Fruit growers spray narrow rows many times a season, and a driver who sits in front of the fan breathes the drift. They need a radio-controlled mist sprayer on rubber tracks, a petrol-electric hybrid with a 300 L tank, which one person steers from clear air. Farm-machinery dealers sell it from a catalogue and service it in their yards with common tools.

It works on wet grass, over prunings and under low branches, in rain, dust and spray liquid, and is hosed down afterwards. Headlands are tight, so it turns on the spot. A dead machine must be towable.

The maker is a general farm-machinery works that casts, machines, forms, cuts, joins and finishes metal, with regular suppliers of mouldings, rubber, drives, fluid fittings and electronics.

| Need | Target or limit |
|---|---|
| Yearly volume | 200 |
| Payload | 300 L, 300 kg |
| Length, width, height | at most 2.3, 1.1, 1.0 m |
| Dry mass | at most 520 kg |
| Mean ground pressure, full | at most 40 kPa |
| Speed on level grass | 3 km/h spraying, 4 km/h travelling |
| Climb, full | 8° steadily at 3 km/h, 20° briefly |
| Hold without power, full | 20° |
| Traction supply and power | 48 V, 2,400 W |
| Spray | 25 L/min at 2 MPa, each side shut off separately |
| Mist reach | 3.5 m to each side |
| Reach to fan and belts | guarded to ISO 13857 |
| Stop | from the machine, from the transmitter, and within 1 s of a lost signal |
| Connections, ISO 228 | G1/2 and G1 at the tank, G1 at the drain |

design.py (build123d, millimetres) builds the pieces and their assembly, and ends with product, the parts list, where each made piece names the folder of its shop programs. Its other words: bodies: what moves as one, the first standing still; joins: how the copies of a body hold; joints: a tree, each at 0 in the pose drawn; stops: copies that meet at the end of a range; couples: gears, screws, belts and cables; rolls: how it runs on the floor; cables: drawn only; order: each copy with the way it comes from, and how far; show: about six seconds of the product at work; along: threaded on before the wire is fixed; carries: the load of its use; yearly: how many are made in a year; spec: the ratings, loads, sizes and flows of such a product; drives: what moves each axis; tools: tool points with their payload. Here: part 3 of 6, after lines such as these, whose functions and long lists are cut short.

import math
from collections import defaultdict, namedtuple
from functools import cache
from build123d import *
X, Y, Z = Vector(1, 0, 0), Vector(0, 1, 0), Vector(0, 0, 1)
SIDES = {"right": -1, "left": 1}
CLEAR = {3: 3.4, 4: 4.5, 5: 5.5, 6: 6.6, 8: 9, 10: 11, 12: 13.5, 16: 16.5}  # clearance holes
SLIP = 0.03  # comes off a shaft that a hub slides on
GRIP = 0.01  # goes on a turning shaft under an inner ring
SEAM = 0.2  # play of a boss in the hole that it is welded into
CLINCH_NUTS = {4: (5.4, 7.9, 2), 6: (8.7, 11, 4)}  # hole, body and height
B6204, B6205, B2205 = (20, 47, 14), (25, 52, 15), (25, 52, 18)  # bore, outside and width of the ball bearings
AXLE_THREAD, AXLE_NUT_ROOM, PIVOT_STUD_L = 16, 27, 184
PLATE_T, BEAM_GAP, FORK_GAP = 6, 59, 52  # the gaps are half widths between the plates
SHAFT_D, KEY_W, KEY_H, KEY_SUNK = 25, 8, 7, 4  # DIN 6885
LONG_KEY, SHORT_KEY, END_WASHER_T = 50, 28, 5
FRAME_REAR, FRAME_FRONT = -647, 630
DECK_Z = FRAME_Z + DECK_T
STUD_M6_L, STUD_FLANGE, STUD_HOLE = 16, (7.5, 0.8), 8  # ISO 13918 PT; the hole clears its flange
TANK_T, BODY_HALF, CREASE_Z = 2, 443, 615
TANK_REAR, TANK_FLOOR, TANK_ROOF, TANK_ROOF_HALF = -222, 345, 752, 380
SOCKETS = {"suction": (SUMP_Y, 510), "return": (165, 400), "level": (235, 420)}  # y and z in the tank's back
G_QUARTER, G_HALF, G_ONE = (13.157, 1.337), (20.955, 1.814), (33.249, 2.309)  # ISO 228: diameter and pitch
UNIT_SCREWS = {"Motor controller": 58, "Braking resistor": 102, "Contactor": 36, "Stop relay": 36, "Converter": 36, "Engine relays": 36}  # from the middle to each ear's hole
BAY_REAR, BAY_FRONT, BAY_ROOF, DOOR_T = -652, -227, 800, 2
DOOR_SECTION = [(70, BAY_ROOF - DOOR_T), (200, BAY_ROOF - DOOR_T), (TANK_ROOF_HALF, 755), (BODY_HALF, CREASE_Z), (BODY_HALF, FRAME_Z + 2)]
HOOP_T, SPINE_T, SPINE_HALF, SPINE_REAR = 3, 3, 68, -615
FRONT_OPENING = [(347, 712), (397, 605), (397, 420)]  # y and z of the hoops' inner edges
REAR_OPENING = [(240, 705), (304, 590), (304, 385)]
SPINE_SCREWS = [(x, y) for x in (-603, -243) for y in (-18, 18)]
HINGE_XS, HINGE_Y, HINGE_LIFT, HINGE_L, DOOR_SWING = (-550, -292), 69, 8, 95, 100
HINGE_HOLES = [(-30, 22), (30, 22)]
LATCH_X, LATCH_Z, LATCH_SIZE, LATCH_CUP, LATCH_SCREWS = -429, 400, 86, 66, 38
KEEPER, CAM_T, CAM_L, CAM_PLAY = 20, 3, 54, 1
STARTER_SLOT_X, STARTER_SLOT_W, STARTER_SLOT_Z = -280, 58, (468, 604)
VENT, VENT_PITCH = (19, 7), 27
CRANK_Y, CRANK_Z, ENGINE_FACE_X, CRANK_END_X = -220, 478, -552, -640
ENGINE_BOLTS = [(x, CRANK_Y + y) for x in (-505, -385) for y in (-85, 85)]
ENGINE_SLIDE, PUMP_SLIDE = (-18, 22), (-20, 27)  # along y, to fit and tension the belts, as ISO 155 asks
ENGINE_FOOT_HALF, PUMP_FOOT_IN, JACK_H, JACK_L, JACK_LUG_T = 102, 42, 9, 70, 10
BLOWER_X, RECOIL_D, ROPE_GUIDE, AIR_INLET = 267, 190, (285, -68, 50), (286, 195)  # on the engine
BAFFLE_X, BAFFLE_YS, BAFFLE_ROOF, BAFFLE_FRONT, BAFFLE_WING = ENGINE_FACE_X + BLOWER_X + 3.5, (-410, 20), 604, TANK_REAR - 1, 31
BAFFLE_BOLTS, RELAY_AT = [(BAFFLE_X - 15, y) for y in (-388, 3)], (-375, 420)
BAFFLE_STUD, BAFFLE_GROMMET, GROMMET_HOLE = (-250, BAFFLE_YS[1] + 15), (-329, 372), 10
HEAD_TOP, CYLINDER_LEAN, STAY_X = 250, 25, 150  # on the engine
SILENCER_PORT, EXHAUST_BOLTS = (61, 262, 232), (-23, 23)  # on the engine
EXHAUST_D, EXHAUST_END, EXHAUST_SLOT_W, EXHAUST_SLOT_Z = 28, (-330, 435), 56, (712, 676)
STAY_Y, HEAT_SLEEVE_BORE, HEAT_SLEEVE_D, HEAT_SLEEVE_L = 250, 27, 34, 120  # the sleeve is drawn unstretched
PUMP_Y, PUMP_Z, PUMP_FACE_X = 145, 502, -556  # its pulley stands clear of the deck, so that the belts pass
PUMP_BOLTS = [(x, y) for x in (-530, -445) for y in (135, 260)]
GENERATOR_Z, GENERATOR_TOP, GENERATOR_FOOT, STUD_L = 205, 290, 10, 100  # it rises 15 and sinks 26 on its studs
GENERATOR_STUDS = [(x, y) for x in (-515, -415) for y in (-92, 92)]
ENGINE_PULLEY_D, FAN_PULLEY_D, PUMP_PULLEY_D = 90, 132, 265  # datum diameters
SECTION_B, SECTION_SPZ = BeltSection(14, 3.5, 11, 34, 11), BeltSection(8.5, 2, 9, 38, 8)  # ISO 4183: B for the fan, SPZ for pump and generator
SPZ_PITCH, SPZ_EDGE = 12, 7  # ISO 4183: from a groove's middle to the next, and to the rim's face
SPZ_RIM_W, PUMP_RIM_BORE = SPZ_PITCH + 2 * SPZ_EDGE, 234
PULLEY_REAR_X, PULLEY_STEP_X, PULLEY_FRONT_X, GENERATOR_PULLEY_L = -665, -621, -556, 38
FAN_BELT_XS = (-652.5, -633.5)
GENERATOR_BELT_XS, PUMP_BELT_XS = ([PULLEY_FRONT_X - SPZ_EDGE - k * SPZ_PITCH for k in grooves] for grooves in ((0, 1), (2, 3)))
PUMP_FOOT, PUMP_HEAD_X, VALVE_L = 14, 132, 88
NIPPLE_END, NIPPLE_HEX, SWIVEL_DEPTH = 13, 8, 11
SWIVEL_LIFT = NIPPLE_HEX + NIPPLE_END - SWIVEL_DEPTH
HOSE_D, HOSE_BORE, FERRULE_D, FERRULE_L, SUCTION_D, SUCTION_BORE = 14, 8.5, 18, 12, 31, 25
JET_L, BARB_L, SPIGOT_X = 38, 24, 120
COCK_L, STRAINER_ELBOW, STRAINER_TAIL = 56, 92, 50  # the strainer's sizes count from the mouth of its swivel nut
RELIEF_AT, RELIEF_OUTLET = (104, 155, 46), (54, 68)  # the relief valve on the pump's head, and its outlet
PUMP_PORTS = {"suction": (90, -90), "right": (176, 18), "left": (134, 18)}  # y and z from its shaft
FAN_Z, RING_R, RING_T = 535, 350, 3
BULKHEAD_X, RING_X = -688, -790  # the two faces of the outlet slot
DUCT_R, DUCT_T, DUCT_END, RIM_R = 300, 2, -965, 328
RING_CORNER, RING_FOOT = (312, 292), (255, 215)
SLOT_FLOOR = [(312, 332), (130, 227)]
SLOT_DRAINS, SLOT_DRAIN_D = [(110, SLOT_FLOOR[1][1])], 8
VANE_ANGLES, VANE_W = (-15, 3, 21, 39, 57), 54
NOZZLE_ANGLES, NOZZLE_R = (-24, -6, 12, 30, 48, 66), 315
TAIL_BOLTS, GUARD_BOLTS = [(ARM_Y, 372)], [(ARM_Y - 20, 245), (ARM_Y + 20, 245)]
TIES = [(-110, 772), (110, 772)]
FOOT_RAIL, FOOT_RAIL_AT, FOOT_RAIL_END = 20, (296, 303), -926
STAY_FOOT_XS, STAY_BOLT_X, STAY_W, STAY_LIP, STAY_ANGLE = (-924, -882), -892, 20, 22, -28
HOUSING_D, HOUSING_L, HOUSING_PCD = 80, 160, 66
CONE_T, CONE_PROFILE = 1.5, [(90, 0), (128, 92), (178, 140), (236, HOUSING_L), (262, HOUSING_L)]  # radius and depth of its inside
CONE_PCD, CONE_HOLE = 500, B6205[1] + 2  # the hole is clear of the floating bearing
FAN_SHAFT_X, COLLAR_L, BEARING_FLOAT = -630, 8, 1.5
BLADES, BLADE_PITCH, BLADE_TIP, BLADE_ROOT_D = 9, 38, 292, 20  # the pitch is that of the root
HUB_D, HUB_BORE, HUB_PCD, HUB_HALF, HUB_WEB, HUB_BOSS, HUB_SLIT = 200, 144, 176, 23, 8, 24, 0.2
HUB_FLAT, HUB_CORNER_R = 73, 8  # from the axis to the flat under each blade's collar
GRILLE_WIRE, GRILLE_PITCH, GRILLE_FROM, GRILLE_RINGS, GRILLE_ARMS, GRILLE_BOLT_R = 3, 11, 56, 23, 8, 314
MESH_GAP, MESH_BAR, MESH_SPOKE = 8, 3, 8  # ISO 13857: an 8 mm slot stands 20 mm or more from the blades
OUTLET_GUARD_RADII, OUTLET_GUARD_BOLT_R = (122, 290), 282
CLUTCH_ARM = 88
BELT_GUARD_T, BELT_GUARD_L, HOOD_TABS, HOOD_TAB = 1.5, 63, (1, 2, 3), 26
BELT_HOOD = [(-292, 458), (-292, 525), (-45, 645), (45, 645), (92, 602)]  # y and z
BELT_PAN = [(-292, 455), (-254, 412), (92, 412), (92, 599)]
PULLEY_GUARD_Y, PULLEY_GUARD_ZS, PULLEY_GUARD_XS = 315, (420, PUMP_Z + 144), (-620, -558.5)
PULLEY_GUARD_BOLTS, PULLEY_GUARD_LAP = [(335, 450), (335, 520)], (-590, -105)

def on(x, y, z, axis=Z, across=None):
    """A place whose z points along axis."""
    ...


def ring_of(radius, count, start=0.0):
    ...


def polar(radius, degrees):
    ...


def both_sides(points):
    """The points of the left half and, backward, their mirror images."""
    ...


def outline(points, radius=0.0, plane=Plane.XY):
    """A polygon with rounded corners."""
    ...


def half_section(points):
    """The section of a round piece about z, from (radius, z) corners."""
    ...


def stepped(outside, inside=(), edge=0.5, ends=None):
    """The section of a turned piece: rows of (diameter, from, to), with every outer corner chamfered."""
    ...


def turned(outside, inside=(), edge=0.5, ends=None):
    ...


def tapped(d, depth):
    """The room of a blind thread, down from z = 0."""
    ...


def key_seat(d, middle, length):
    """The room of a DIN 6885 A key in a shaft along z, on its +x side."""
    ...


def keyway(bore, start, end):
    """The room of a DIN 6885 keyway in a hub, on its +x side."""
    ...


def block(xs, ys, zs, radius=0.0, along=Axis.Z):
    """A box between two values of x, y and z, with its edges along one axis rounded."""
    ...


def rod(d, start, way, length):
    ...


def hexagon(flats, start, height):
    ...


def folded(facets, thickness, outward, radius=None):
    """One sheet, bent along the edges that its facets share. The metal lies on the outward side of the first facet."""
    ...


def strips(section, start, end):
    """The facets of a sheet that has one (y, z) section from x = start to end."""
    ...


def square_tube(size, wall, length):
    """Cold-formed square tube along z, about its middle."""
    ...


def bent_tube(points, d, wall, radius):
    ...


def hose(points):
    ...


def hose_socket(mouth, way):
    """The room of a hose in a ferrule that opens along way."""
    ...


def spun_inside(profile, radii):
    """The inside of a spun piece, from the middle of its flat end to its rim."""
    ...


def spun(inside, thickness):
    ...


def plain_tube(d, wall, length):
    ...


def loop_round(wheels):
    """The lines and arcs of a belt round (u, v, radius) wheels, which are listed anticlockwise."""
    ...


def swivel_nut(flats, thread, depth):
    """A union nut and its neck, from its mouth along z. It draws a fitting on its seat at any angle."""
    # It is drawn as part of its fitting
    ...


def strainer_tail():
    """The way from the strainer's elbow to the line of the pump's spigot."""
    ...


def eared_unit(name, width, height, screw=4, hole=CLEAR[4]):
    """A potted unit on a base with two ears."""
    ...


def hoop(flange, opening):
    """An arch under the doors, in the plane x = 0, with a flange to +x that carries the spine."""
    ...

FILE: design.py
def make_rear_hoop():
    """Its wide legs and the nozzles' hoses shut the gap behind the doors against a hand."""
    with BuildPart() as part:
        add(hoop(54, REAR_OPENING))
        with Locations(*[(x - FRAME_REAR, y, BAY_ROOF) for x, y in SPINE_SCREWS[:2]]):
            Hole(CLINCH_NUTS[6][0] / 2, depth=8)
        with Locations(*[on(0, y, z, X) for y, z in TIES]):
            Hole(CLEAR[8] / 2, depth=5)
        with Locations(*[on(0, y, z, X) for y, z in both_sides(PULLEY_GUARD_BOLTS)]):
            Hole(CLINCH_NUTS[6][0] / 2, depth=5)
    return part.part


def make_front_hoop():
    with BuildPart() as part:
        add(hoop(23, FRONT_OPENING))
        with Locations(*[(BAY_FRONT - HOOP_T - x, y, BAY_ROOF) for x, y in SPINE_SCREWS[2:]]):
            Hole(CLINCH_NUTS[6][0] / 2, depth=8)
    return part.part


def make_stop_bracket():
    """About the stop button that it holds in the left door's slot."""
    front = BAY_FRONT - HOOP_T - STARTER_SLOT_X
    with BuildPart() as part:
        extrude(outline([(front, -30), (front, 30), (-14, 20), (-22, 12), (-22, -12), (-14, -20)]), HOOP_T)
        Hole(CLEAR[16] / 2)
    return part.part


def hinge_screws(y):
    return [(x + u, y + v * (1 if y > 0 else -1)) for x in HINGE_XS for u, v in HINGE_HOLES]


def spine_nuts():
    return [(x + u, side * (HINGE_Y - v)) for x in HINGE_XS for u, v in HINGE_HOLES for side in SIDES.values()]


def make_spine():
    with BuildPart() as part:
        add(block((SPINE_REAR, BAY_FRONT), (-SPINE_HALF, SPINE_HALF), (-SPINE_T, 0), 2))
        with Locations(*SPINE_SCREWS):
            Hole(CLEAR[6] / 2)
        with Locations(*spine_nuts()):
            Hole(CLINCH_NUTS[6][0] / 2)
    return part.part


def door_facet(k):
    """The plane of a facet of the left door: u is x, v runs down from its upper fold."""
    (y, z), (y2, z2) = DOOR_SECTION[k], DOOR_SECTION[k + 1]
    return Plane((0, y, z), x_dir=X, z_dir=(0, z - z2, y2 - y))


def vent_field(middle, counts, top, step):
    return [(middle + VENT_PITCH * (k - (count - 1) / 2), top + step * row) for row, count in enumerate(counts) for k in range(count)]


def latch_screws():
    return [(u, v) for u in (-LATCH_SCREWS, LATCH_SCREWS) for v in (-18, 18)]


@cache
def bay_door():
    """On the left side."""
    facets = strips(DOOR_SECTION, BAY_REAR, BAY_FRONT)
    z = DOOR_SECTION[0][1]
    with BuildPart() as part:
        add(folded(facets, DOOR_T, Z, radius=2))
        with Locations(door_facet(1)):
            add(block((BAY_REAR - 1, SPINE_REAR), (-130, 2), (-40, 5)), mode=Mode.SUBTRACT)
        with BuildSketch(door_facet(1)):
            with Locations(*vent_field(-530, [4, 5] + [6, 5] * 3 + [6], 20, 17)):
                SlotOverall(*VENT)
        with BuildSketch(door_facet(2)):
            with Locations(*vent_field(-524, [7, 6] * 2 + [7], 16, 15)):
                SlotOverall(*VENT)
        with BuildSketch(door_facet(3)):
            low, high = (CREASE_Z - level for level in STARTER_SLOT_Z)
            with Locations((STARTER_SLOT_X, low - STARTER_SLOT_W / 2)):
                Circle(STARTER_SLOT_W / 2)
            with Locations((STARTER_SLOT_X, (low + high) / 2 - 12)):
                RectangleRounded(STARTER_SLOT_W, low - high - 24, 5)
            with Locations((LATCH_X, CREASE_Z - LATCH_Z)):
                RectangleRounded(LATCH_CUP + 0.6, LATCH_CUP + 0.6, 10)
                with Locations(*latch_screws()):
                    Circle(CLEAR[4] / 2)
        with BuildSketch(Plane.XY.offset(z)):
            with Locations(*hinge_screws(HINGE_Y)):
                Circle(CLEAR[6] / 2)
        extrude(amount=3, both=True, mode=Mode.SUBTRACT)
    return part.part


def make_right_door():
    return mirror(bay_door(), Plane.XZ)

def make_left_door():
    """The tail pipe stands out through a slot in its shoulder, which lets the door swing up."""
    shoulder = door_facet(2)
    high, low = ((z - shoulder.origin.Z) / shoulder.y_dir.Z for z in EXHAUST_SLOT_Z)
    with BuildPart() as part:
        add(bay_door())
        with BuildSketch(shoulder):
            with Locations((EXHAUST_END[0], (high + low) / 2)):
                SlotCenterToCenter(low - high, EXHAUST_SLOT_W, rotation=90)
        extrude(amount=3, both=True, mode=Mode.SUBTRACT)
    return part.part


def make_slot_visor():
    """Sheds the rain over a door's upright slot; y = 0 is the door's face, and z = 0 the slot's top."""
    with BuildPart() as part:
        add(folded(strips([(0, 9), (0, 0), polar(12, -45)], -STARTER_SLOT_W / 2 - 2, STARTER_SLOT_W / 2 + 2), BELT_GUARD_T, Y))
    return part.part


def hinge_leaf(side, knuckles):
    """A leaf of a friction hinge about its pin, which lies along x."""
    half = HINGE_L / 2
    with BuildPart() as part:
        add(block((-half, half), sorted((side * 8.5, side * 34)), (-HINGE_LIFT, -HINGE_LIFT + 5), 4))
        for start, end in knuckles:
            add([rod(15, (start, 0, 0), X, end - start), block((start, end), sorted((0, side * 14)), (-HINGE_LIFT + 1, -2))])
        with Locations(*[(u, side * v) for u, v in HINGE_HOLES]):
            Hole(CLEAR[6] / 2)
    return part.part


def make_fixed_leaf():
    """With the pin, and a stop that the other leaf's nose meets."""
    half = HINGE_L / 2
    with BuildPart() as part:
        add([hinge_leaf(-1, [(-half, -20.2), (20.2, half)]), rod(7, (-half, 0, 0), X, HINGE_L)])
        add(block((-15, 15), (-20, -8.5), (-4, 0)))
    return part.part


def make_moving_leaf():
    with BuildPart() as part:
        add(hinge_leaf(1, [(-20, 20)]))
        add([block((-14, 14), (-12, 0), (0, 3)).rotate(Axis.X, -DOOR_SWING), block((-20, 20), (9, 32), (-4, 4), 7)])
        add(rod(7, (-20, 0, 0), X, 40), mode=Mode.SUBTRACT)
    return part.part


def make_latch_cup():
    """z = 0 is the door's face."""
    flange, cup = LATCH_SIZE / 2, LATCH_CUP / 2
    with BuildPart() as part:
        add([block((-flange, flange), (-flange, flange), (0, 6), 12), block((-cup, cup), (-cup, cup), (-20, 0), 10)])
        add([block((-cup + 3, cup - 3), (-cup + 3, cup - 3), (-17, 6), 8), rod(12.2, (0, 0, -20), Z, 5)], mode=Mode.SUBTRACT)
        add([rod(4, (u, v, 0), Z, 5) for u, v in latch_screws()], mode=Mode.SUBTRACT)
    return part.part


LATCH_GRIP = DOOR_T + KEEPER + CAM_PLAY


def make_latch_handle():
    """A T-handle with a keyhole, whose shaft ends in a square for the cam."""
    end = -LATCH_GRIP - CAM_T + 0.3
    with BuildPart() as part:
        add([rod(12, (0, 0, -LATCH_GRIP), Z, 7), rod(20, (0, 0, -16.8), Z, 14), block((6, 14), (-22, 22), (-12, 2), 3), block((-4, 4), (-4, 4), (end, -LATCH_GRIP))])
        add([rod(5, (0, 0, end), Z, 12), block((-7, 3), (-1, 1), (-6, 0))], mode=Mode.SUBTRACT)
    return part.part


def make_latch_cam():
    with BuildPart() as part:
        with BuildSketch():
            add(outline([(-12, -12), (CAM_L, -9), (CAM_L, 9), (-12, 12)], 5))
            Rectangle(8.2, 8.2, mode=Mode.SUBTRACT)
        extrude(amount=CAM_T)
    return part.part


# ---------------------------------------------------------------- Engine, pump and generator

CYLINDER = Vector(0, *polar(1, CYLINDER_LEAN))
STAY_BOSS = X * STAY_X + CYLINDER * HEAD_TOP


def make_engine():
    """460 cm3 single, about the crankshaft at its drive face; x runs to the recoil starter, the cylinder leans to +y."""
    base = DECK_Z - CRANK_Z
    lean = lambda shape: shape.rotate(Axis.X, CYLINDER_LEAN)
    with BuildPart() as part:
        add([block((0, 205), (-112, 105), (base + 42, 100), 45, Axis.X), block((22, 192), (-62, 62), (base + 8, -60)), block((28, 186), (-ENGINE_FOOT_HALF, ENGINE_FOOT_HALF), (base, base + 14), 10)])
        add([rod(250, (205, 0, 0), X, BLOWER_X - 205), rod(RECOIL_D, (BLOWER_X, 0, 0), X, 38)])
        add([lean(block((50, 170), (60, 205), (-52, 52), 20, Axis.Y)), lean(block((45, 175), (205, HEAD_TOP), (-58, 58), 14, Axis.Y))])
        add([lean(block((32, 188), (y, y + 4), (-70, 70), 20, Axis.Y)) for y in range(118, 200, 14)])
        add([block((10, 262), (-125, 70), (128, 255), 30, Axis.X), rod(62, (140, -30, 255), Z, 18), block((60, 220), (-60, 30), (90, 130))])  # fuel tank
        add([block((2, 120), (88, SILENCER_PORT[1]), (178, 285), 24, Axis.X), rod(34, (70, 190, 120), Z, 70)])  # silencer
        add([block((190, 300), (135, 270), (130, 275), 22), block((170, 240), (150, 215), (70, 140)), block((180, 234), (210, 250), (76, 122), 8, Axis.X)])  # air cleaner, carburettor and throttle actuator
        add(rod(66, (95, -132, 30), X, 125))  # starter motor
        add([rod(14, ROPE_GUIDE, -Y, 30), rod(24, (*AIR_INLET, 130), Z, 30)], mode=Mode.SUBTRACT)
        add([rod(35.4, (0, 0, 0), X, 250), rod(190, (214, 0, 0), X, 36)], mode=Mode.SUBTRACT)
        add([rod(10, (x - ENGINE_FACE_X, y - CRANK_Y, base), Z, 14) for x, y in ENGINE_BOLTS], mode=Mode.SUBTRACT)
        add([rod(EXHAUST_D - 3, SILENCER_PORT, -Y, 40), *[rod(6, Vector(SILENCER_PORT) + Z * v, -Y, 12) for v in EXHAUST_BOLTS]], mode=Mode.SUBTRACT)
        add(rod(8, STAY_BOSS, -CYLINDER, 18), mode=Mode.SUBTRACT)
    return part.part


def make_grommet():
    """z = 0 is the face of the sheet that it sits in."""
    sheet = BELT_GUARD_T
    return turned([(14, -sheet - 2, -sheet), (GROMMET_HOLE + 0.3, -sheet, 0), (14, 0, 2)], [(5, -sheet - 2, 2)], edge=0)


def make_rope_handle():
    """Its stem sits in the recoil starter's rope guide, behind the right door's slot."""
    with BuildPart() as part:
        add([rod(14.4, (0, 0, 0), -Y, 82), rod(22, (0, -87, -45), Z, 90)])
    return part.part


def relay_screws():
    return [(RELAY_AT[0], RELAY_AT[1] + way * UNIT_SCREWS["Engine relays"]) for way in (-1, 1)]


def make_air_baffle():
    """Shuts a cold room off from the bay, between deck, right door and tank. The door's slot and the deck's slots feed it; blower and air cleaner draw from it.
    The blower's face covers the slot in which the recoil starter slides."""
    (outer, inner), top, door, hoop_y, notch = BAFFLE_YS, BAFFLE_ROOF, 2 - BODY_HALF, 3 - FRONT_OPENING[1][0], 5
    corners = [(outer + notch, DECK_Z), (inner - notch, DECK_Z), (inner, DECK_Z + notch), (inner, top - notch), (inner - notch, top), (outer + notch, top), (outer, top - notch), (outer, DECK_Z + notch)]
    wall = [Vector(BAFFLE_X, y, z) for y, z in corners]
    flange = lambda k, way: [wall[k], wall[k + 1], wall[k + 1] + way, wall[k] + way]
    roof = [(BAFFLE_X + notch, outer + notch), (BAFFLE_X + notch, door), (BAY_FRONT - HOOP_T - 2, door), (BAY_FRONT - HOOP_T - 2, hoop_y), (BAFFLE_FRONT, hoop_y), (BAFFLE_FRONT, inner - notch)]
    (stud_x, stud_y), sole = BAFFLE_STUD, [Vector(x, inner, DECK_Z) for x in (BAFFLE_STUD[0] + 14, BAFFLE_X + 8)]
    end = [*wall[2:4], (BAFFLE_FRONT, inner, top - notch), (BAFFLE_FRONT, inner, DECK_Z + notch), sole[0] + Z * notch, *sole, sole[1] + Z * notch]
    foot = [*sole, *[corner + Y * 28 for corner in reversed(sole)]]
    facets = [wall, flange(0, -X * 27), end, foot, [*wall[4:6], *[(x, y, top) for x, y in roof]], flange(6, Vector(-BAFFLE_WING, door - outer))]
    slide, middle = ENGINE_SLIDE[1] - ENGINE_SLIDE[0], CRANK_Y + sum(ENGINE_SLIDE) / 2
    with BuildPart() as part:
        add(folded(facets, BELT_GUARD_T, -X))
        with BuildSketch(Plane.YZ.offset(BAFFLE_X)):
            with Locations((middle, CRANK_Z)):
                SlotCenterToCenter(slide, RECOIL_D + 6)
        with BuildSketch(Plane.XY.offset(top)):
            with Locations((ENGINE_FACE_X + AIR_INLET[0], middle + AIR_INLET[1])):
                SlotCenterToCenter(slide, 22, rotation=90)
        with BuildSketch(Plane.XY.offset(DECK_Z)):
            with Locations((stud_x - 12, stud_y)):
                SlotCenterToCenter(24, STUD_HOLE)  # open at its rear end, so that the foot slides under its nut
        extrude(amount=3, both=True, mode=Mode.SUBTRACT)
        with Locations(on(BAFFLE_X, *BAFFLE_GROMMET, X)):
            Hole(GROMMET_HOLE / 2, depth=3)
        with Locations(*[(x, y, DECK_Z) for x, y in BAFFLE_BOLTS]):
            Hole(CLEAR[6] / 2, depth=3)
        with Locations(*[on(BAFFLE_X, y, z, X) for y, z in relay_screws()]):
            Hole(CLINCH_NUTS[4][0] / 2, depth=3)
    return part.part


def make_engine_relays():
    return eared_unit("Engine relays", 44, 24)


EXHAUST_PORT = Vector(ENGINE_FACE_X, CRANK_Y, CRANK_Z) + Vector(SILENCER_PORT)


def exhaust_points():
    """From the silencer's port."""
    x, y = EXHAUST_END[0] - EXHAUST_PORT.X, EXHAUST_END[1] - EXHAUST_PORT.Y
    return [(0, 2, 0), (0, 80, 0), (x, 170, 0), (x, y, 0)]


def make_tail_pipe():
    return bent_tube(exhaust_points(), EXHAUST_D, 1.5, 2 * EXHAUST_D)


def make_pipe_stay():
    """Props the tail pipe from the cylinder head; about the engine's origin."""
    upward, eye = X.cross(CYLINDER), Vector(EXHAUST_END[0] - ENGINE_FACE_X, STAY_Y - CRANK_Y, SILENCER_PORT[2])
    edges = [[at - X * half, at + X * half] for at, half in ((STAY_BOSS - upward * 14, 15), (STAY_BOSS + upward * 26, 15), (eye - Z * 30, 22), (eye + Z * 22, 22))]
    with BuildPart() as part:
        add(folded([[*a, *reversed(b)] for a, b in zip(edges, edges[1:])], TANK_T, CYLINDER))
        with Locations(on(*STAY_BOSS, CYLINDER)):
            Hole(CLEAR[8] / 2, depth=4)
        with Locations(on(*eye, Y)):
            Hole((EXHAUST_D + SEAM) / 2, depth=4)
    return part.part


def make_pipe_flange():
    with BuildPart() as part:
        with BuildSketch():
            SlotOverall(66, 42)
        extrude(amount=PLATE_T)
        Hole((EXHAUST_D + SEAM) / 2)
        with Locations(*[(u, 0) for u in EXHAUST_BOLTS]):
            Hole(CLEAR[6] / 2)
    return part.part


def stub_shaft(inside, shoulder, length, key):
    """A 25 mm keyed shaft from z = 0 at its shoulder, with an M10 thread in its end."""
    with BuildPart() as part:
        revolve(stepped([(shoulder, -inside, 0), (SHAFT_D - SLIP, 0, length)]), Axis.Z)
        add(key_seat(SHAFT_D, length / 2, key), mode=Mode.SUBTRACT)
        with Locations((0, 0, length)):
            add(tapped(10, 24), mode=Mode.SUBTRACT)
    return part.part


CRANK_L, PUMP_SHAFT_L, GENERATOR_SHAFT_L = PULLEY_FRONT_X - CRANK_END_X, 50, GENERATOR_PULLEY_L - 1


def make_crankshaft():
    """With the flywheel."""
    with BuildPart() as part:
        add([stub_shaft(250, 35, CRANK_L, LONG_KEY), rod(186, (0, 0, -220), -Z, 24)])
    return part.part


def make_pump_shaft():
    return stub_shaft(125, 32, PUMP_SHAFT_L, SHORT_KEY)


def make_generator_rotor():
    with BuildPart() as part:
        add([stub_shaft(170, 32, GENERATOR_SHAFT_L, SHORT_KEY), rod(90, (0, 0, -30), -Z, 120)])
    return part.part


def groove(belt, datum, middle):
    """The section of a V-groove in a pulley about z."""
    flank = math.tan(math.radians(belt.angle / 2))
    return half_section([(datum / 2 + r, middle + way * (belt.width / 2 + r * flank)) for r, way in ((belt.above, -1), (belt.above, 1), (-belt.below, 1), (-belt.below, -1))])


def make_engine_pulley():
    """z runs back from the crankshaft's shoulder: two grooves each for generator, pump and fan."""
    shoulder, length = PULLEY_FRONT_X - PULLEY_STEP_X, PULLEY_FRONT_X - PULLEY_REAR_X
    rims = [(ENGINE_PULLEY_D + 2 * SECTION_SPZ.above, 0, shoulder), (ENGINE_PULLEY_D + 2 * SECTION_B.above, shoulder, length)]
    with BuildPart() as part:
        revolve(stepped(rims, [(SHAFT_D, 0, CRANK_L + 1), (44, CRANK_L + 1, length)]), Axis.Z)
        for x in (*GENERATOR_BELT_XS, *PUMP_BELT_XS):
            revolve(groove(SECTION_SPZ, ENGINE_PULLEY_D, PULLEY_FRONT_X - x), Axis.Z, mode=Mode.SUBTRACT)
        for x in FAN_BELT_XS:
            revolve(groove(SECTION_B, ENGINE_PULLEY_D, PULLEY_FRONT_X - x), Axis.Z, mode=Mode.SUBTRACT)
        add(keyway(SHAFT_D, 0, CRANK_L + 1), mode=Mode.SUBTRACT)
    return part.part


def make_generator_pulley():
    with BuildPart() as part:
        revolve(stepped([(ENGINE_PULLEY_D + 2 * SECTION_SPZ.above, 0, SPZ_RIM_W), (50, SPZ_RIM_W, GENERATOR_PULLEY_L)], [(SHAFT_D, 0, GENERATOR_PULLEY_L)]), Axis.Z)
        for x in GENERATOR_BELT_XS:
            revolve(groove(SECTION_SPZ, ENGINE_PULLEY_D, PULLEY_FRONT_X - x), Axis.Z, mode=Mode.SUBTRACT)
        add(keyway(SHAFT_D, 0, GENERATOR_PULLEY_L), mode=Mode.SUBTRACT)
    return part.part


def v_belt(belt, y, z, datum):
    """A belt from the engine's pulley to another, in the plane of y and z."""
    path = loop_round([(CRANK_Y, CRANK_Z, ENGINE_PULLEY_D / 2), (y, z, datum / 2)])
    way, flank = path.tangent_at(0), math.tan(math.radians(belt.angle / 2))
    corners = [(r, side * (belt.width / 2 + r * flank)) for r, side in ((belt.above, -1), (belt.above, 1), (belt.above - belt.height, 1), (belt.above - belt.height, -1))]
    with BuildPart() as part:
        sweep(outline(corners, plane=Plane(path.position_at(0), x_dir=way.cross(Z), z_dir=way)), path)
    return part.part


def make_fan_belt():
    return v_belt(SECTION_B, 0, FAN_Z, FAN_PULLEY_D)


def make_pump_belt():
    return v_belt(SECTION_SPZ, PUMP_Y, PUMP_Z, PUMP_PULLEY_D)


def make_generator_belt():
    return v_belt(SECTION_SPZ, 0, GENERATOR_Z, ENGINE_PULLEY_D)


def clutch_coil(reach):
    """Runs on the clutch's hub; a screw through the boss of its arm keeps it from turning."""
    with BuildPart() as part:
        revolve(stepped([(104, 2, 14)], [(40.4, 2, 14)]), Axis.Z)
        add([block((45, CLUTCH_ARM + 10), (-10, 10), (2, 6), 4), rod(16, (CLUTCH_ARM, 0, 2), -Z, 2 + reach)])
        with Locations((CLUTCH_ARM, 0)):
            Hole(6 / 2)
    return part.part


def make_fan_clutch_coil():
    return clutch_coil(COLLAR_L - RING_T)


def make_pump_clutch_coil():
    return clutch_coil(2)


FAN_CLUTCH_X, PUMP_CLUTCH_X = BULKHEAD_X + COLLAR_L, PUMP_FACE_X - 2
FAN_CLUTCH_L = FAN_SHAFT_X + 1 - FAN_CLUTCH_X


def make_fan_clutch():
    """The shaft's end screw is sunk flush in its hub, so that the pump's belts pass between it and the pump's pulley."""
    # Pulley, armature and hub are one piece, as when the clutch is engaged
    with BuildPart() as part:
        revolve(stepped([(40, 0, 15), (FAN_PULLEY_D + 2 * SECTION_B.above, 15, 59), (104, 59, 65)], [(SHAFT_D, 0, FAN_CLUTCH_L), (44, FAN_CLUTCH_L, 65)]), Axis.Z)
        for x in FAN_BELT_XS:
            revolve(groove(SECTION_B, FAN_PULLEY_D, x - FAN_CLUTCH_X), Axis.Z, mode=Mode.SUBTRACT)
        add(keyway(SHAFT_D, 0, FAN_CLUTCH_L), mode=Mode.SUBTRACT)
    return part.part


def make_pump_clutch():
    front, length = PUMP_CLUTCH_X - PUMP_BELT_XS[0] - SPZ_EDGE, PUMP_SHAFT_L + 1
    rim = (front, front + SPZ_RIM_W)
    with BuildPart() as part:
        revolve(stepped([(40, 0, 15), (104, 15, front), (PUMP_PULLEY_D, front, 41), (104, 41, 47), (44, 47, length)], [(SHAFT_D, 0, length)]), Axis.Z)
        revolve(stepped([(PUMP_PULLEY_D + 2 * SECTION_SPZ.above, *rim)], [(PUMP_RIM_BORE, *rim)]), Axis.Z)
        for x in PUMP_BELT_XS:
            revolve(groove(SECTION_SPZ, PUMP_PULLEY_D, PUMP_CLUTCH_X - x), Axis.Z, mode=Mode.SUBTRACT)
        add(keyway(SHAFT_D, 0, length), mode=Mode.SUBTRACT)
        with Locations(*ring_of(86, 6, 30)):
            Hole(52 / 2)
    return part.part


def make_pump():
    """Three-plunger pump about its shaft at the clutch's face; its head points to +y."""
    base, inlet, head, gallery = DECK_Z - PUMP_Z, PUMP_PORTS["suction"], RELIEF_AT[1], PUMP_PORTS["left"][1]
    with BuildPart() as part:
        add([block((0, 136), (-58, 62), (-60, 60), 34, Axis.X), block((44, 92), (-35, 60), (base + 8, -45)), block((10, 128), (-PUMP_FOOT_IN, 132), (base, base + PUMP_FOOT), 10)])
        add([rod(34, (x, 55, 0), Y, 70) for x in (28, 68, 108)] + [rod(18, (x, 92, 0), Z, 48) for x in (28, 68, 108)])  # cylinders and grease cups
        add([block((4, PUMP_HEAD_X), (head - 41, head + 41), (-48, RELIEF_AT[2]), 8, Axis.X), rod(24, (68, 0, 55), Z, 18)])
        add([rod(26, (36, head, 40), Z, 30), rod(62, (36, head, 66), Z, 92), Solid.make_sphere(30, Plane((36, head, 156)))])  # air chamber
        add([block((56, 92), (70, 150), (-108, -44), 12, Axis.X), rod(SUCTION_BORE, (80, *inlet), X, SPIGOT_X - 80)])
        add(block((0, 6), (-CLUTCH_ARM - 12, -50), (-12, 12)))
        add([rod(32.4, (0, 0, 0), X, 126), rod(CLEAR[6], (0, -CLUTCH_ARM, 0), X, 6)], mode=Mode.SUBTRACT)
        add([rod(G_HALF[0], (PUMP_HEAD_X, *PUMP_PORTS[word]), -X, 16) for word in SIDES], mode=Mode.SUBTRACT)
        add([rod(19, (66, *inlet), X, SPIGOT_X), rod(18, (74, *inlet), Y, 52), rod(17, (74, 134, inlet[1]), Z, gallery - inlet[1]), block((66, 120), (126, 184), (gallery - 7, gallery + 7)),
             rod(12, RELIEF_AT, -Z, RELIEF_AT[2] - gallery), rod(G_HALF[0], RELIEF_AT, -Z, 16)], mode=Mode.SUBTRACT)
        add([rod(10, (x - PUMP_FACE_X, y - PUMP_Y, base), Z, PUMP_FOOT) for x, y in PUMP_BOLTS], mode=Mode.SUBTRACT)
    return part.part


def make_nipple():
    """Seals on the pump's head with its O-ring collar, ISO 1179-2, and on a swivel nut with its cone."""
    with BuildPart() as part:
        add([turned([(G_HALF[0], -NIPPLE_END, NIPPLE_HEX + NIPPLE_END)]), hexagon(27, 0, NIPPLE_HEX)])
        Hole(12 / 2)
    return part.part


def make_relief_valve():
    """Sets the spray pressure, and spills the rest along +x to the mixing jet; with its handwheel and gauge."""
    reach, height = RELIEF_OUTLET
    with BuildPart() as part:
        add([swivel_nut(27, G_HALF, SWIVEL_DEPTH), turned([(32, 20, 96), (46, 96, 116)], edge=1), rod(FERRULE_D, (0, 0, height), X, reach), rod(10, (0, 0, 44), Y, 30), rod(56, (0, 26, 44), Y, 22)])
        add([rod(12, (0, 0, 0), Z, height + 6), rod(HOSE_BORE, (0, 0, height), X, reach), hose_socket((reach, 0, height), X)], mode=Mode.SUBTRACT)
    return part.part


def make_generator():
    """About its shaft at the pulley's shoulder; its feet hang between nuts on four studs, which set its belt."""
    top = GENERATOR_TOP - GENERATOR_Z
    with BuildPart() as part:
        add([rod(40, (2, 0, 0), X, 6), rod(140, (8, 0, 0), X, 174), block((182, 214), (-45, 45), (-40, 40), 8, Axis.X)])
        add([rod(150, (x, 0, 0), X, 4) for x in range(20, 170, 14)])
        add([block((22, 160), (-108, 108), (top - GENERATOR_FOOT, top), 8), block((40, 142), (-36, 36), (50, top - GENERATOR_FOOT))])
        add([rod(32.4, (0, 0, 0), X, 172), rod(91, (28, 0, 0), X, 124)], mode=Mode.SUBTRACT)
        with Locations(*[(x - PULLEY_FRONT_X, y, top) for x, y in GENERATOR_STUDS]):
            Hole(CLEAR[12] / 2, depth=GENERATOR_FOOT)
    return part.part


def make_section_valve():
    """Along z from the mouth of its swivel nut; its coil stands on +x."""
    with BuildPart() as part:
        add([swivel_nut(27, G_HALF, SWIVEL_DEPTH), turned([(32, 20, 64), (FERRULE_D, 64, VALVE_L)]), rod(14, (0, 0, 42), X, 26), block((24, 62), (-17, 17), (24, 60), 6, Axis.X)])
        add([rod(HOSE_BORE, (0, 0, 0), Z, VALVE_L), hose_socket((0, 0, VALVE_L), Z)], mode=Mode.SUBTRACT)
    return part.part


def guard_foot(side):
    """The fold of a pulley guard's side wall at the rear hoop, and the foot beyond it."""
    low, high = PULLEY_GUARD_BOLTS[0][1] - 20, PULLEY_GUARD_BOLTS[1][1] + 20
    toe = PULLEY_GUARD_BOLTS[0][0] + 14
    return [(FRAME_REAR, side * y, z) for y, z in ((PULLEY_GUARD_Y, high), (PULLEY_GUARD_Y, low), (toe, low), (toe, high))]


def make_pump_guard():
    """Stands between the pump's pulley and the hand at the relief valve; it draws off to the left, along its slot."""
    (low, top), (rear, front), side, foot = PULLEY_GUARD_ZS, PULLEY_GUARD_XS, PULLEY_GUARD_Y, guard_foot(1)
    lap, slot_end, slot = PULLEY_GUARD_LAP[1] - 20, PUMP_Y + PUMP_SLIDE[1] + 24, (PUMP_Z - 24, PUMP_Z + 24)
    wall = [(front, y, z) for y, z in ((side, low), (side, top - 5), (side - 5, top), (lap, top), (lap, slot[1]), (slot_end, slot[1]), (slot_end, slot[0]), (-40, slot[0]), (-40, low))]
    end = [*wall[:2], (FRAME_REAR, side, top - 5), *foot[:2], (FRAME_REAR, side, low)]
    roof = [*wall[2:4], *[(x, y, top) for x, y in ((rear, lap), (rear, 100), (FRAME_REAR + 3, 100), (FRAME_REAR + 3, side - 5))]]
    with BuildPart() as part:
        add(folded([wall, end, roof, foot], BELT_GUARD_T, X))
        with Locations(*[on(FRAME_REAR, y, z, X) for y, z in PULLEY_GUARD_BOLTS], on(*PULLEY_GUARD_LAP, top)):
            Hole(CLEAR[6] / 2, depth=3)
    return part.part


def make_crank_guard():
    """Covers the engine's pulley and its belts from the right and from above, and laps under the pump's guard."""
    (low, top), (rear, front), side, foot = PULLEY_GUARD_ZS, PULLEY_GUARD_XS, -PULLEY_GUARD_Y, guard_foot(-1)
    under, knee, fore = top - BELT_GUARD_T, 545, front - 2.5
    slope, roof = strips([(side, knee), (-150, under), (PULLEY_GUARD_LAP[1] + 20, under)], rear, fore)
    wall = [(fore, side, low), slope[1], slope[0], (FRAME_REAR, side, knee), *foot[:2], (FRAME_REAR, side, low)]
    with BuildPart() as part:
        add(folded([wall, slope, roof, foot], BELT_GUARD_T, -Y))
        with Locations(*[on(FRAME_REAR, -y, z, X) for y, z in PULLEY_GUARD_BOLTS]):
            Hole(CLEAR[6] / 2, depth=3)
        with Locations((*PULLEY_GUARD_LAP, top)):
            Hole(CLINCH_NUTS[6][0] / 2, depth=3)
    return part.part


SOCKET_X, TAIL_X = TANK_REAR - 2, BULKHEAD_X + RING_T
STRAINER_X = SOCKET_X - COCK_L + SWIVEL_DEPTH
SUCTION_ENDS = (Vector(PUMP_FACE_X + SPIGOT_X - BARB_L, PUMP_Y, PUMP_Z) + Vector(0, *PUMP_PORTS["suction"]),
                Vector(STRAINER_X - STRAINER_ELBOW, *SOCKETS["suction"]) + strainer_tail() * (STRAINER_TAIL - BARB_L))


def valve_port(name):
    return Vector(PUMP_FACE_X + PUMP_HEAD_X + SWIVEL_LIFT + VALVE_L - FERRULE_L, PUMP_Y, PUMP_Z) + Vector(0, *PUMP_PORTS[name])


def make_suction_hose():
    """Its bend lets each end be pushed on its barb, and follows the pump along its slots."""
    start, end = SUCTION_ENDS
    return bent_tube([start, (end.X, start.Y, start.Z), end], SUCTION_D, (SUCTION_D - SUCTION_BORE) / 2, 70)


def make_hose_clip(d):
    with BuildPart() as part:
        add(make_ring(d, d + 1.6, 12))
        add(block((d / 2 + 0.3, d / 2 + 10), (-11, 11), (0, 12), 3, Axis.Y))
    return part.part


def make_return_hose():
    """From the relief valve to the mixing jet."""
    start = Vector(PUMP_FACE_X + RELIEF_OUTLET[0] - FERRULE_L, PUMP_Y, PUMP_Z + SWIVEL_LIFT + RELIEF_OUTLET[1]) + Vector(RELIEF_AT)
    end = Vector(SOCKET_X - JET_L + FERRULE_L, *SOCKETS["return"])
    return hose([start, (end.X - 56, start.Y, start.Z), end - X * 56, end])


# ---------------------------------------------------------------- Fan unit. Its plates lie about the fan's axis: u is y, v is up

def mirrored(angles):
    return [*angles, *[180 - angle for angle in reversed(angles)]]


def about_fan(points):
    return [(y, z - FAN_Z) for y, z in both_sides(points)]


def ring_outline():
    """Round above, with a corner on each side for the foot rails."""
    corner = Vector(RING_CORNER[0], RING_CORNER[1] - FAN_Z)
    touch = polar(RING_R, math.degrees(math.atan2(corner.Y, corner.X) + math.acos(RING_R / corner.length)))
    foot = [(touch[0], touch[1] + FAN_Z), RING_CORNER, RING_FOOT]
    with BuildSketch() as sketch:
        with BuildLine():
            Polyline(*about_fan(foot))
            ThreePointArc(touch, (0, RING_R), (-touch[0], touch[1]))
        make_face()
    return sketch.sketch


def make_bulkhead():
    with BuildPart() as part:
        extrude(ring_outline(), RING_T, dir=Z)
        Hole(44 / 2)
        with Locations(*ring_of(HOUSING_PCD / 2, 4, 45), *ring_of(CONE_PCD / 2, 4, 45), (0, CLUTCH_ARM)):
            Hole(CLEAR[6] / 2)
        with Locations(*[(y, z - FAN_Z) for y, z in hood_screws()]):
            Hole(CLINCH_NUTS[6][0] / 2)
        with Locations(*[polar(NOZZLE_R, angle) for angle in mirrored(NOZZLE_ANGLES)]):
            Hole(13.6 / 2)
        with Locations(*about_fan(TAIL_BOLTS + GUARD_BOLTS)):
            Hole(CLEAR[10] / 2)
    return part.part


def hood_tab(k):
    """The middle of a facet of the belt hood at the bulkhead, the way along it, and the way out."""
    start, end = (Vector(0, *corner) for corner in BELT_HOOD[k:k + 2])
    along = (end - start).normalized()
    return (start + end) / 2, along, X.cross(along)


def hood_screws():
    return [tuple(middle + out * (HOOD_TAB - 10))[1:] for middle, _, out in map(hood_tab, HOOD_TABS)]


def make_belt_hood():
    """Guards the fan's belts in the gap behind the doors, and comes off to change them."""
    lift, tabs = 6, []
    facets = strips(BELT_HOOD, lift, BELT_GUARD_L)
    for k in HOOD_TABS:
        middle, along, out = hood_tab(k)
        a, b = middle + along * 13, middle - along * 13
        facets[k] += [a + X * lift, a, b, b + X * lift]
        tabs.append([a, b, b + out * HOOD_TAB, a + out * HOOD_TAB])
    with BuildPart() as part:
        add(folded([*facets, *tabs], BELT_GUARD_T, -Y))
        with Locations(*[on(0, y, z, X) for y, z in hood_screws()]):
            Hole(CLEAR[6] / 2, depth=3)
    return part.part


def make_belt_pan():
    """Shuts the belt hood from below and from the left."""
    with BuildPart() as part:
        add(folded(strips(BELT_PAN, 0, BELT_GUARD_L), BELT_GUARD_T, -Z))
    return part.part


def outlet_guard_bolts():
    return ring_of(OUTLET_GUARD_BOLT_R, 4, 45)


def make_outlet_ring():
    """Four lugs in its mouth carry the outlet guard."""
    with BuildPart() as part:
        with BuildSketch():
            add(ring_outline())
            Circle(DUCT_R - DUCT_T - 2, mode=Mode.SUBTRACT)
            with PolarLocations(OUTLET_GUARD_BOLT_R + 6, 4, 45):
                SlotCenterToCenter(12, 22)
        extrude(amount=RING_T, dir=Z)
        with Locations(*outlet_guard_bolts()):
            Hole(CLINCH_NUTS[6][0] / 2)
    return part.part


def make_outlet_guard():
    """Shuts the ring between cone and duct, so that a hand in the slot can't reach the blades."""
    inner, outer = OUTLET_GUARD_RADII
    with BuildPart() as part:
        with BuildSketch():
            for radius in range(outer, inner, -MESH_GAP - MESH_BAR):
                Circle(radius)
                Circle(radius - MESH_BAR, mode=Mode.SUBTRACT)
            with PolarLocations((inner + outer) / 2, 8):
                Rectangle(outer - inner - MESH_BAR, MESH_SPOKE)
            with PolarLocations(OUTLET_GUARD_BOLT_R + 1, 4, 45):
                Rectangle(MESH_GAP + MESH_BAR + 1, 22)
        extrude(amount=RING_T)
        with Locations(*outlet_guard_bolts()):
            Hole(CLEAR[6] / 2)
    return part.part


def make_vane():
    with BuildPart() as part:
        Box(VANE_W, BULKHEAD_X - RING_X, DUCT_T)
    return part.part


def make_slot_floor():
    """Shuts the bottom of the outlet; rain and rinse water leave by two holes."""
    with BuildPart() as part:
        add(folded(strips(about_fan(SLOT_FLOOR), 0, BULKHEAD_X - RING_X), DUCT_T, -Z))
        with Locations(*[((BULKHEAD_X - RING_X) / 2, u, v) for u, v in about_fan(SLOT_DRAINS)]):
            Hole(SLOT_DRAIN_D / 2)
    return part.part


def make_duct():
    return plain_tube(2 * DUCT_R, DUCT_T, RING_X - RING_T - DUCT_END)


def grille_bolts():
    return ring_of(GRILLE_BOLT_R, GRILLE_ARMS, 180 / GRILLE_ARMS)


def make_duct_rim():
    with BuildPart() as part:
        Cylinder(RIM_R, RING_T, align=(Align.CENTER, Align.CENTER, Align.MIN))
        Hole(DUCT_R - DUCT_T - 2)
        with Locations(*grille_bolts()):
            Hole(CLINCH_NUTS[6][0] / 2)
    return part.part

FOOT_RAIL_X = (RING_X - RING_T + FOOT_RAIL_END) / 2


def make_rail_gusset():
    """Props a foot rail against the outlet ring."""
    ring, top = RING_X - RING_T, FOOT_RAIL_AT[1] - FOOT_RAIL / 2
    with BuildPart() as part:
        extrude(outline([(ring - u, top - v) for u, v in ((0, 0), (82, 0), (82, 42), (44, 42), (40, 24), (0, 24))]), RING_T)
    return part.part


def make_foot_rail():
    with BuildPart() as part:
        add(square_tube(FOOT_RAIL, 2, RING_X - RING_T - FOOT_RAIL_END))
        with Locations(on(0, 0, STAY_BOLT_X - FOOT_RAIL_X, X)):
            Hole(CLEAR[6] / 2)
    return part.part


def make_stay_foot():
    """About the bolt that holds it on the foot rail."""
    with BuildPart() as part:
        add(block([x - STAY_BOLT_X for x in STAY_FOOT_XS], (-FOOT_RAIL / 2, FOOT_RAIL / 2), (0, RING_T), 3))
        Hole(CLEAR[6] / 2)
    return part.part


def make_duct_stay():
    """On the left, from its foot to a lip that lies on the duct."""
    foot = (FOOT_RAIL_AT[0] - 7, FOOT_RAIL_AT[1] + FOOT_RAIL / 2 + RING_T)
    touch, along = Vector(*polar(DUCT_R, STAY_ANGLE)) + Y * FAN_Z, Vector(*polar(STAY_LIP / 2, STAY_ANGLE + 90))
    with BuildPart() as part:
        add(folded(strips([foot, *[(end.X, end.Y) for end in (touch - along, touch + along)]], -STAY_W / 2, STAY_W / 2), RING_T, Y))
    return part.part


TIE_L = FRAME_REAR - HOOP_T - BULKHEAD_X - RING_T


def make_tie_boss():
    return turned([(22, 0, TIE_L)], [(8, 0, TIE_L)])


def cone_inside():
    return spun_inside(CONE_PROFILE, [12, 120, 120, 20])


def make_cone():
    """Turns the air outward into the slot, and braces the far end of the bearing housing against the bulkhead."""
    with BuildPart() as part:
        add(spun(cone_inside(), CONE_T))
        Hole(CONE_HOLE / 2)
        with Locations(*ring_of(HOUSING_PCD / 2, 4, 45), *[(u, v, HOUSING_L) for u, v in ring_of(CONE_PCD / 2, 4, 45)]):
            Hole(CLEAR[6] / 2, depth=5)
    return part.part


def make_bearing_housing():
    """Two 6205 seats. The bulkhead holds the front ring, at the top, on its shoulder; the rear ring floats."""
    _, seat, width = B6205
    deep = width + BEARING_FLOAT
    with BuildPart() as part:
        revolve(stepped([(HOUSING_D, 0, HOUSING_L)], [(seat, 0, deep), (45, deep, HOUSING_L - width), (seat, HOUSING_L - width, HOUSING_L)]), Axis.Z)
        with Locations(on(0, 0, 0, -Z), on(0, 0, HOUSING_L)):
            with Locations(*ring_of(HOUSING_PCD / 2, 4, 45)):
                add(tapped(6, 16), mode=Mode.SUBTRACT)
    return part.part


FAN_SHAFT_FRONT = BULKHEAD_X - FAN_SHAFT_X
FAN_SHAFT_STEP = HOUSING_L + COLLAR_L + HUB_BOSS + HUB_WEB - 1
FAN_KEYS = [(SHAFT_D, FAN_SHAFT_FRONT + 34, SHORT_KEY), (SHAFT_D, FAN_SHAFT_STEP - 17, SHORT_KEY)]


def make_fan_shaft():
    """z runs back from the bulkhead."""
    bore, _, width = B6205
    with BuildPart() as part:
        revolve(stepped([(SHAFT_D - SLIP, FAN_SHAFT_FRONT, 0), (bore + GRIP, 0, width), (30, width, HOUSING_L - width), (bore + GRIP, HOUSING_L - width, HOUSING_L),
                         (SHAFT_D - SLIP, HOUSING_L, FAN_SHAFT_STEP), (AXLE_THREAD, FAN_SHAFT_STEP, FAN_SHAFT_STEP + AXLE_NUT_ROOM + 1)], ends=1.5), Axis.Z)
        add([key_seat(*key) for key in FAN_KEYS], mode=Mode.SUBTRACT)
        with Locations(on(0, 0, FAN_SHAFT_FRONT, -Z)):
            add(tapped(10, 24), mode=Mode.SUBTRACT)
    return part.part


def make_fan_collar():
    return turned([(33, 0, COLLAR_L)], [(25.2, 0, COLLAR_L)])


def hub_screws():
    return ring_of(HUB_PCD / 2, BLADES, 180 / BLADES)


def blade_seats():
    return [rod(BLADE_ROOT_D, (*polar(HUB_BORE / 2 - 5, 360 * k / BLADES), 0), polar(1, 360 * k / BLADES), 35) for k in range(BLADES)]


def hub_pocket():
    """Nine flats, on which the blades' collars bear."""
    with BuildSketch(Plane.XY.offset(HUB_WEB - HUB_HALF)) as sketch:
        add(outline(ring_of(HUB_FLAT / math.cos(math.pi / BLADES), BLADES, 180 / BLADES), HUB_CORNER_R))
    return sketch.sketch


def hub_blank():
    back, floor, face = -HUB_HALF - HUB_BOSS, HUB_WEB - HUB_HALF, -HUB_SLIT / 2
    return turned([(50, back, -HUB_HALF), (HUB_D, -HUB_HALF, face)], [(SHAFT_D, back, floor), (HUB_BORE, floor, face)])


def make_fan_hub():
    """z = 0 is the plane of the blades, whose roots its cover squeezes until the slit is shut."""
    with BuildPart() as part:
        add(hub_blank())
        extrude(hub_pocket(), HUB_HALF, mode=Mode.SUBTRACT)
        add([keyway(SHAFT_D, -HUB_HALF - HUB_BOSS, HUB_WEB - HUB_HALF), *blade_seats()], mode=Mode.SUBTRACT)
        with Locations(*hub_screws()):
            Hole(6 / 2)
    return part.part


def cover_blank():
    floor, face = HUB_WEB - HUB_HALF, -HUB_SLIT / 2
    return turned([(HUB_D, floor - 4, face)], [(50, floor - 4, floor), (HUB_BORE, floor, face)])


def make_hub_cover():
    with BuildPart() as part:
        add(cover_blank())
        extrude(hub_pocket(), HUB_HALF, mode=Mode.SUBTRACT)
        add(blade_seats(), mode=Mode.SUBTRACT)
        with Locations(*hub_screws()):
            Hole(CLEAR[6] / 2)
    return part.part


BLADE_COLLAR_D, BLADE_CORE_D, BLADE_SHANK = 34, 13, HUB_D / 2 + 4
BLADE_DRAFT = 0.1
BLADE_NECK = HUB_FLAT - BLADE_DRAFT
BLADE_FOOT = BLADE_NECK - 4
# Radius, chord, thickness, pitch and camber of its sections; the pitch follows the inflow, and the camber is in % of the chord
BLADE_ROWS = [(HUB_D / 2 + 6, 76, 4.5, BLADE_PITCH, 0), (160, 98, 4.4, 27, 4), (230, 92, 4, 17, 4), (BLADE_TIP - 3, 76, 3.4, 13, 3)]
BLADE_STATIONS = [(0, 0.2), (0.1, 0.76), (0.32, 1), (0.65, 0.78), (1, 0.24)]  # shares of the chord and of the thickness


def blade_line(radius, chord, thickness, pitch, camber, side=0):
    """The mean line or a skin of the section at a radius along x; the root's chord lies along y, nose toward +y."""
    run, rise = polar(chord, pitch - BLADE_PITCH)
    lift = lambda s, t: (4 * chord * camber / 100 * s * (1 - s) + side * thickness * t / 2) * chord / run
    return [Vector(radius, run * (0.45 - s), rise * (0.45 - s) + lift(s, t)) for s, t in BLADE_STATIONS]


def aerofoil(*row):
    skins = [blade_line(*row, side) for side in (1, -1)]
    return Face(Wire([*[Edge.make_spline(skin) for skin in skins], *[Edge.make_line(skins[0][k], skins[1][k]) for k in (0, -1)]]))


def blade_core():
    """The hollow of the root, drawn by a side core."""
    with BuildPart() as part:
        revolve(half_section([(BLADE_FOOT, 0), (BLADE_FOOT, BLADE_CORE_D / 2), (BLADE_SHANK, 5.8), (BLADE_SHANK + 29, 0.8), (BLADE_SHANK + 29, 0)]), Axis.X)
    return part.part


def blade_body():
    """Its root has a collar on each side of the hub's rim; the inner one bears on a flat of the hub, and two flats on it set the pitch."""
    root, collar, draft = BLADE_ROOT_D / 2, BLADE_COLLAR_D / 2, BLADE_DRAFT
    with BuildPart() as part:
        revolve(half_section([(BLADE_FOOT, 0), (BLADE_FOOT, BLADE_CORE_D / 2), (BLADE_FOOT + draft, collar), (BLADE_NECK, collar), (BLADE_NECK + draft, root), (HUB_D / 2, root),
                              (HUB_D / 2, root + 3), (BLADE_SHANK - 1, root + 3), (BLADE_SHANK, root), (BLADE_SHANK + 34, 1), (BLADE_SHANK + 34, 0)]), Axis.X)
        add(block((0, BLADE_TIP), (-30, 30), (HUB_WEB - HUB_HALF, HUB_HALF - HUB_WEB)).rotate(Axis.X, -BLADE_PITCH), mode=Mode.INTERSECT)
        loft([aerofoil(*row) for row in BLADE_ROWS])
    return part.part


def make_fan_blade():
    with BuildPart() as part:
        add(blade_body())
        add(blade_core(), mode=Mode.SUBTRACT)
    return part.part


def make_grille():
    """Wire rings, 8 mm apart, welded on a spider."""
    with BuildPart() as part:
        with BuildSketch():
            Circle(GRILLE_FROM - 8)
            with PolarLocations(GRILLE_BOLT_R / 2, GRILLE_ARMS, 180 / GRILLE_ARMS):
                Rectangle(GRILLE_BOLT_R, 10)
            with Locations(*grille_bolts()):
                Circle(10)
        extrude(amount=RING_T)
        with Locations(*grille_bolts()):
            Hole(CLEAR[6] / 2)
        with BuildSketch(Plane.XZ):
            with Locations(*[(GRILLE_FROM + GRILLE_PITCH * k, 0.5 - GRILLE_WIRE / 2) for k in range(GRILLE_RINGS)]):
                Circle(GRILLE_WIRE / 2)
        revolve(axis=Axis.Z)
    return part.part


NOZZLE_HOSE_Z, TEE_HALF, NOZZLE_STUD, NOZZLE_HEAD_Z = -17, 25, 24, 54
NOZZLE_GASKET, NOZZLE_GASKET_SEATED = (7, 11.4, 1.8), 1.5


def hose_fitting(ways):
    """A G1/4 stud through the bulkhead along z, with a ferrule for the hose toward each of ways."""
    with BuildPart() as part:
        add([hexagon(19, -6, 6), rod(G_QUARTER[0], (0, 0, NOZZLE_HOSE_Z), Z, NOZZLE_STUD - NOZZLE_HOSE_Z), rod(17, (0, -10, NOZZLE_HOSE_Z), Y, 20)])
        add([rod(FERRULE_D, (0, 10 * way, NOZZLE_HOSE_Z), Y * way, TEE_HALF - 10) for way in ways])
        add([rod(7, (0, 0, NOZZLE_HOSE_Z), Z, NOZZLE_STUD - NOZZLE_HOSE_Z), *[rod(HOSE_BORE, (0, -5 * way, NOZZLE_HOSE_Z), Y * way, TEE_HALF + 5) for way in ways]], mode=Mode.SUBTRACT)
        add([hose_socket((0, TEE_HALF * way, NOZZLE_HOSE_Z), Y * way) for way in ways], mode=Mode.SUBTRACT)
    return part.part


def make_nozzle_tee():
    return hose_fitting((-1, 1))


def make_nozzle_elbow():
    return hose_fitting((1,))


def make_feed_tee():
    """The lowest of a row; the hose from its valve comes along z."""
    with BuildPart() as part:
        add([make_nozzle_elbow(), rod(FERRULE_D, (0, 0, NOZZLE_HOSE_Z - 7), -Z, TEE_HALF - 7)])
        add([rod(HOSE_BORE, (0, 0, NOZZLE_HOSE_Z), -Z, TEE_HALF), hose_socket((0, 0, NOZZLE_HOSE_Z - TEE_HALF), -Z)], mode=Mode.SUBTRACT)
    return part.part


def make_link_hose():
    """From the tee at angle 0 to the next."""
    step, inset = NOZZLE_ANGLES[1] - NOZZLE_ANGLES[0], TEE_HALF - FERRULE_L
    corner = NOZZLE_R * math.tan(math.radians(step / 2))
    points = [(NOZZLE_R, inset, 0), (NOZZLE_R, corner, 0), Vector(NOZZLE_R, -inset, 0).rotate(Axis.Z, step)]
    return bent_tube(points, HOSE_D, (HOSE_D - HOSE_BORE) / 2, 10 * HOSE_D)


def feed_port(side):
    y, z = polar(NOZZLE_R, NOZZLE_ANGLES[0])
    return Vector(TAIL_X - NOZZLE_HOSE_Z + TEE_HALF - FERRULE_L, side * y, FAN_Z + z)


def make_left_hose():
    """From its valve, back under the pump's head."""
    start, end = valve_port("left"), feed_port(1)
    return hose([start, start + X * 56, (start.X + 56, 312, 408), (-573, 312, 408), end + X * 40, end])


def make_right_hose():
    """Crosses the deck behind the belts."""
    start, end, low = valve_port("right"), feed_port(-1), DECK_Z + HOSE_D / 2 + 1
    return hose([start, start + X * 84, (start.X + 84, 385, low), (-622, 385, low), (-622, -130, low), (end.X + 60, -200, 365), end + X * 60, end])


STEM_MOUTH = NOZZLE_STUD + NOZZLE_GASKET_SEATED - 14
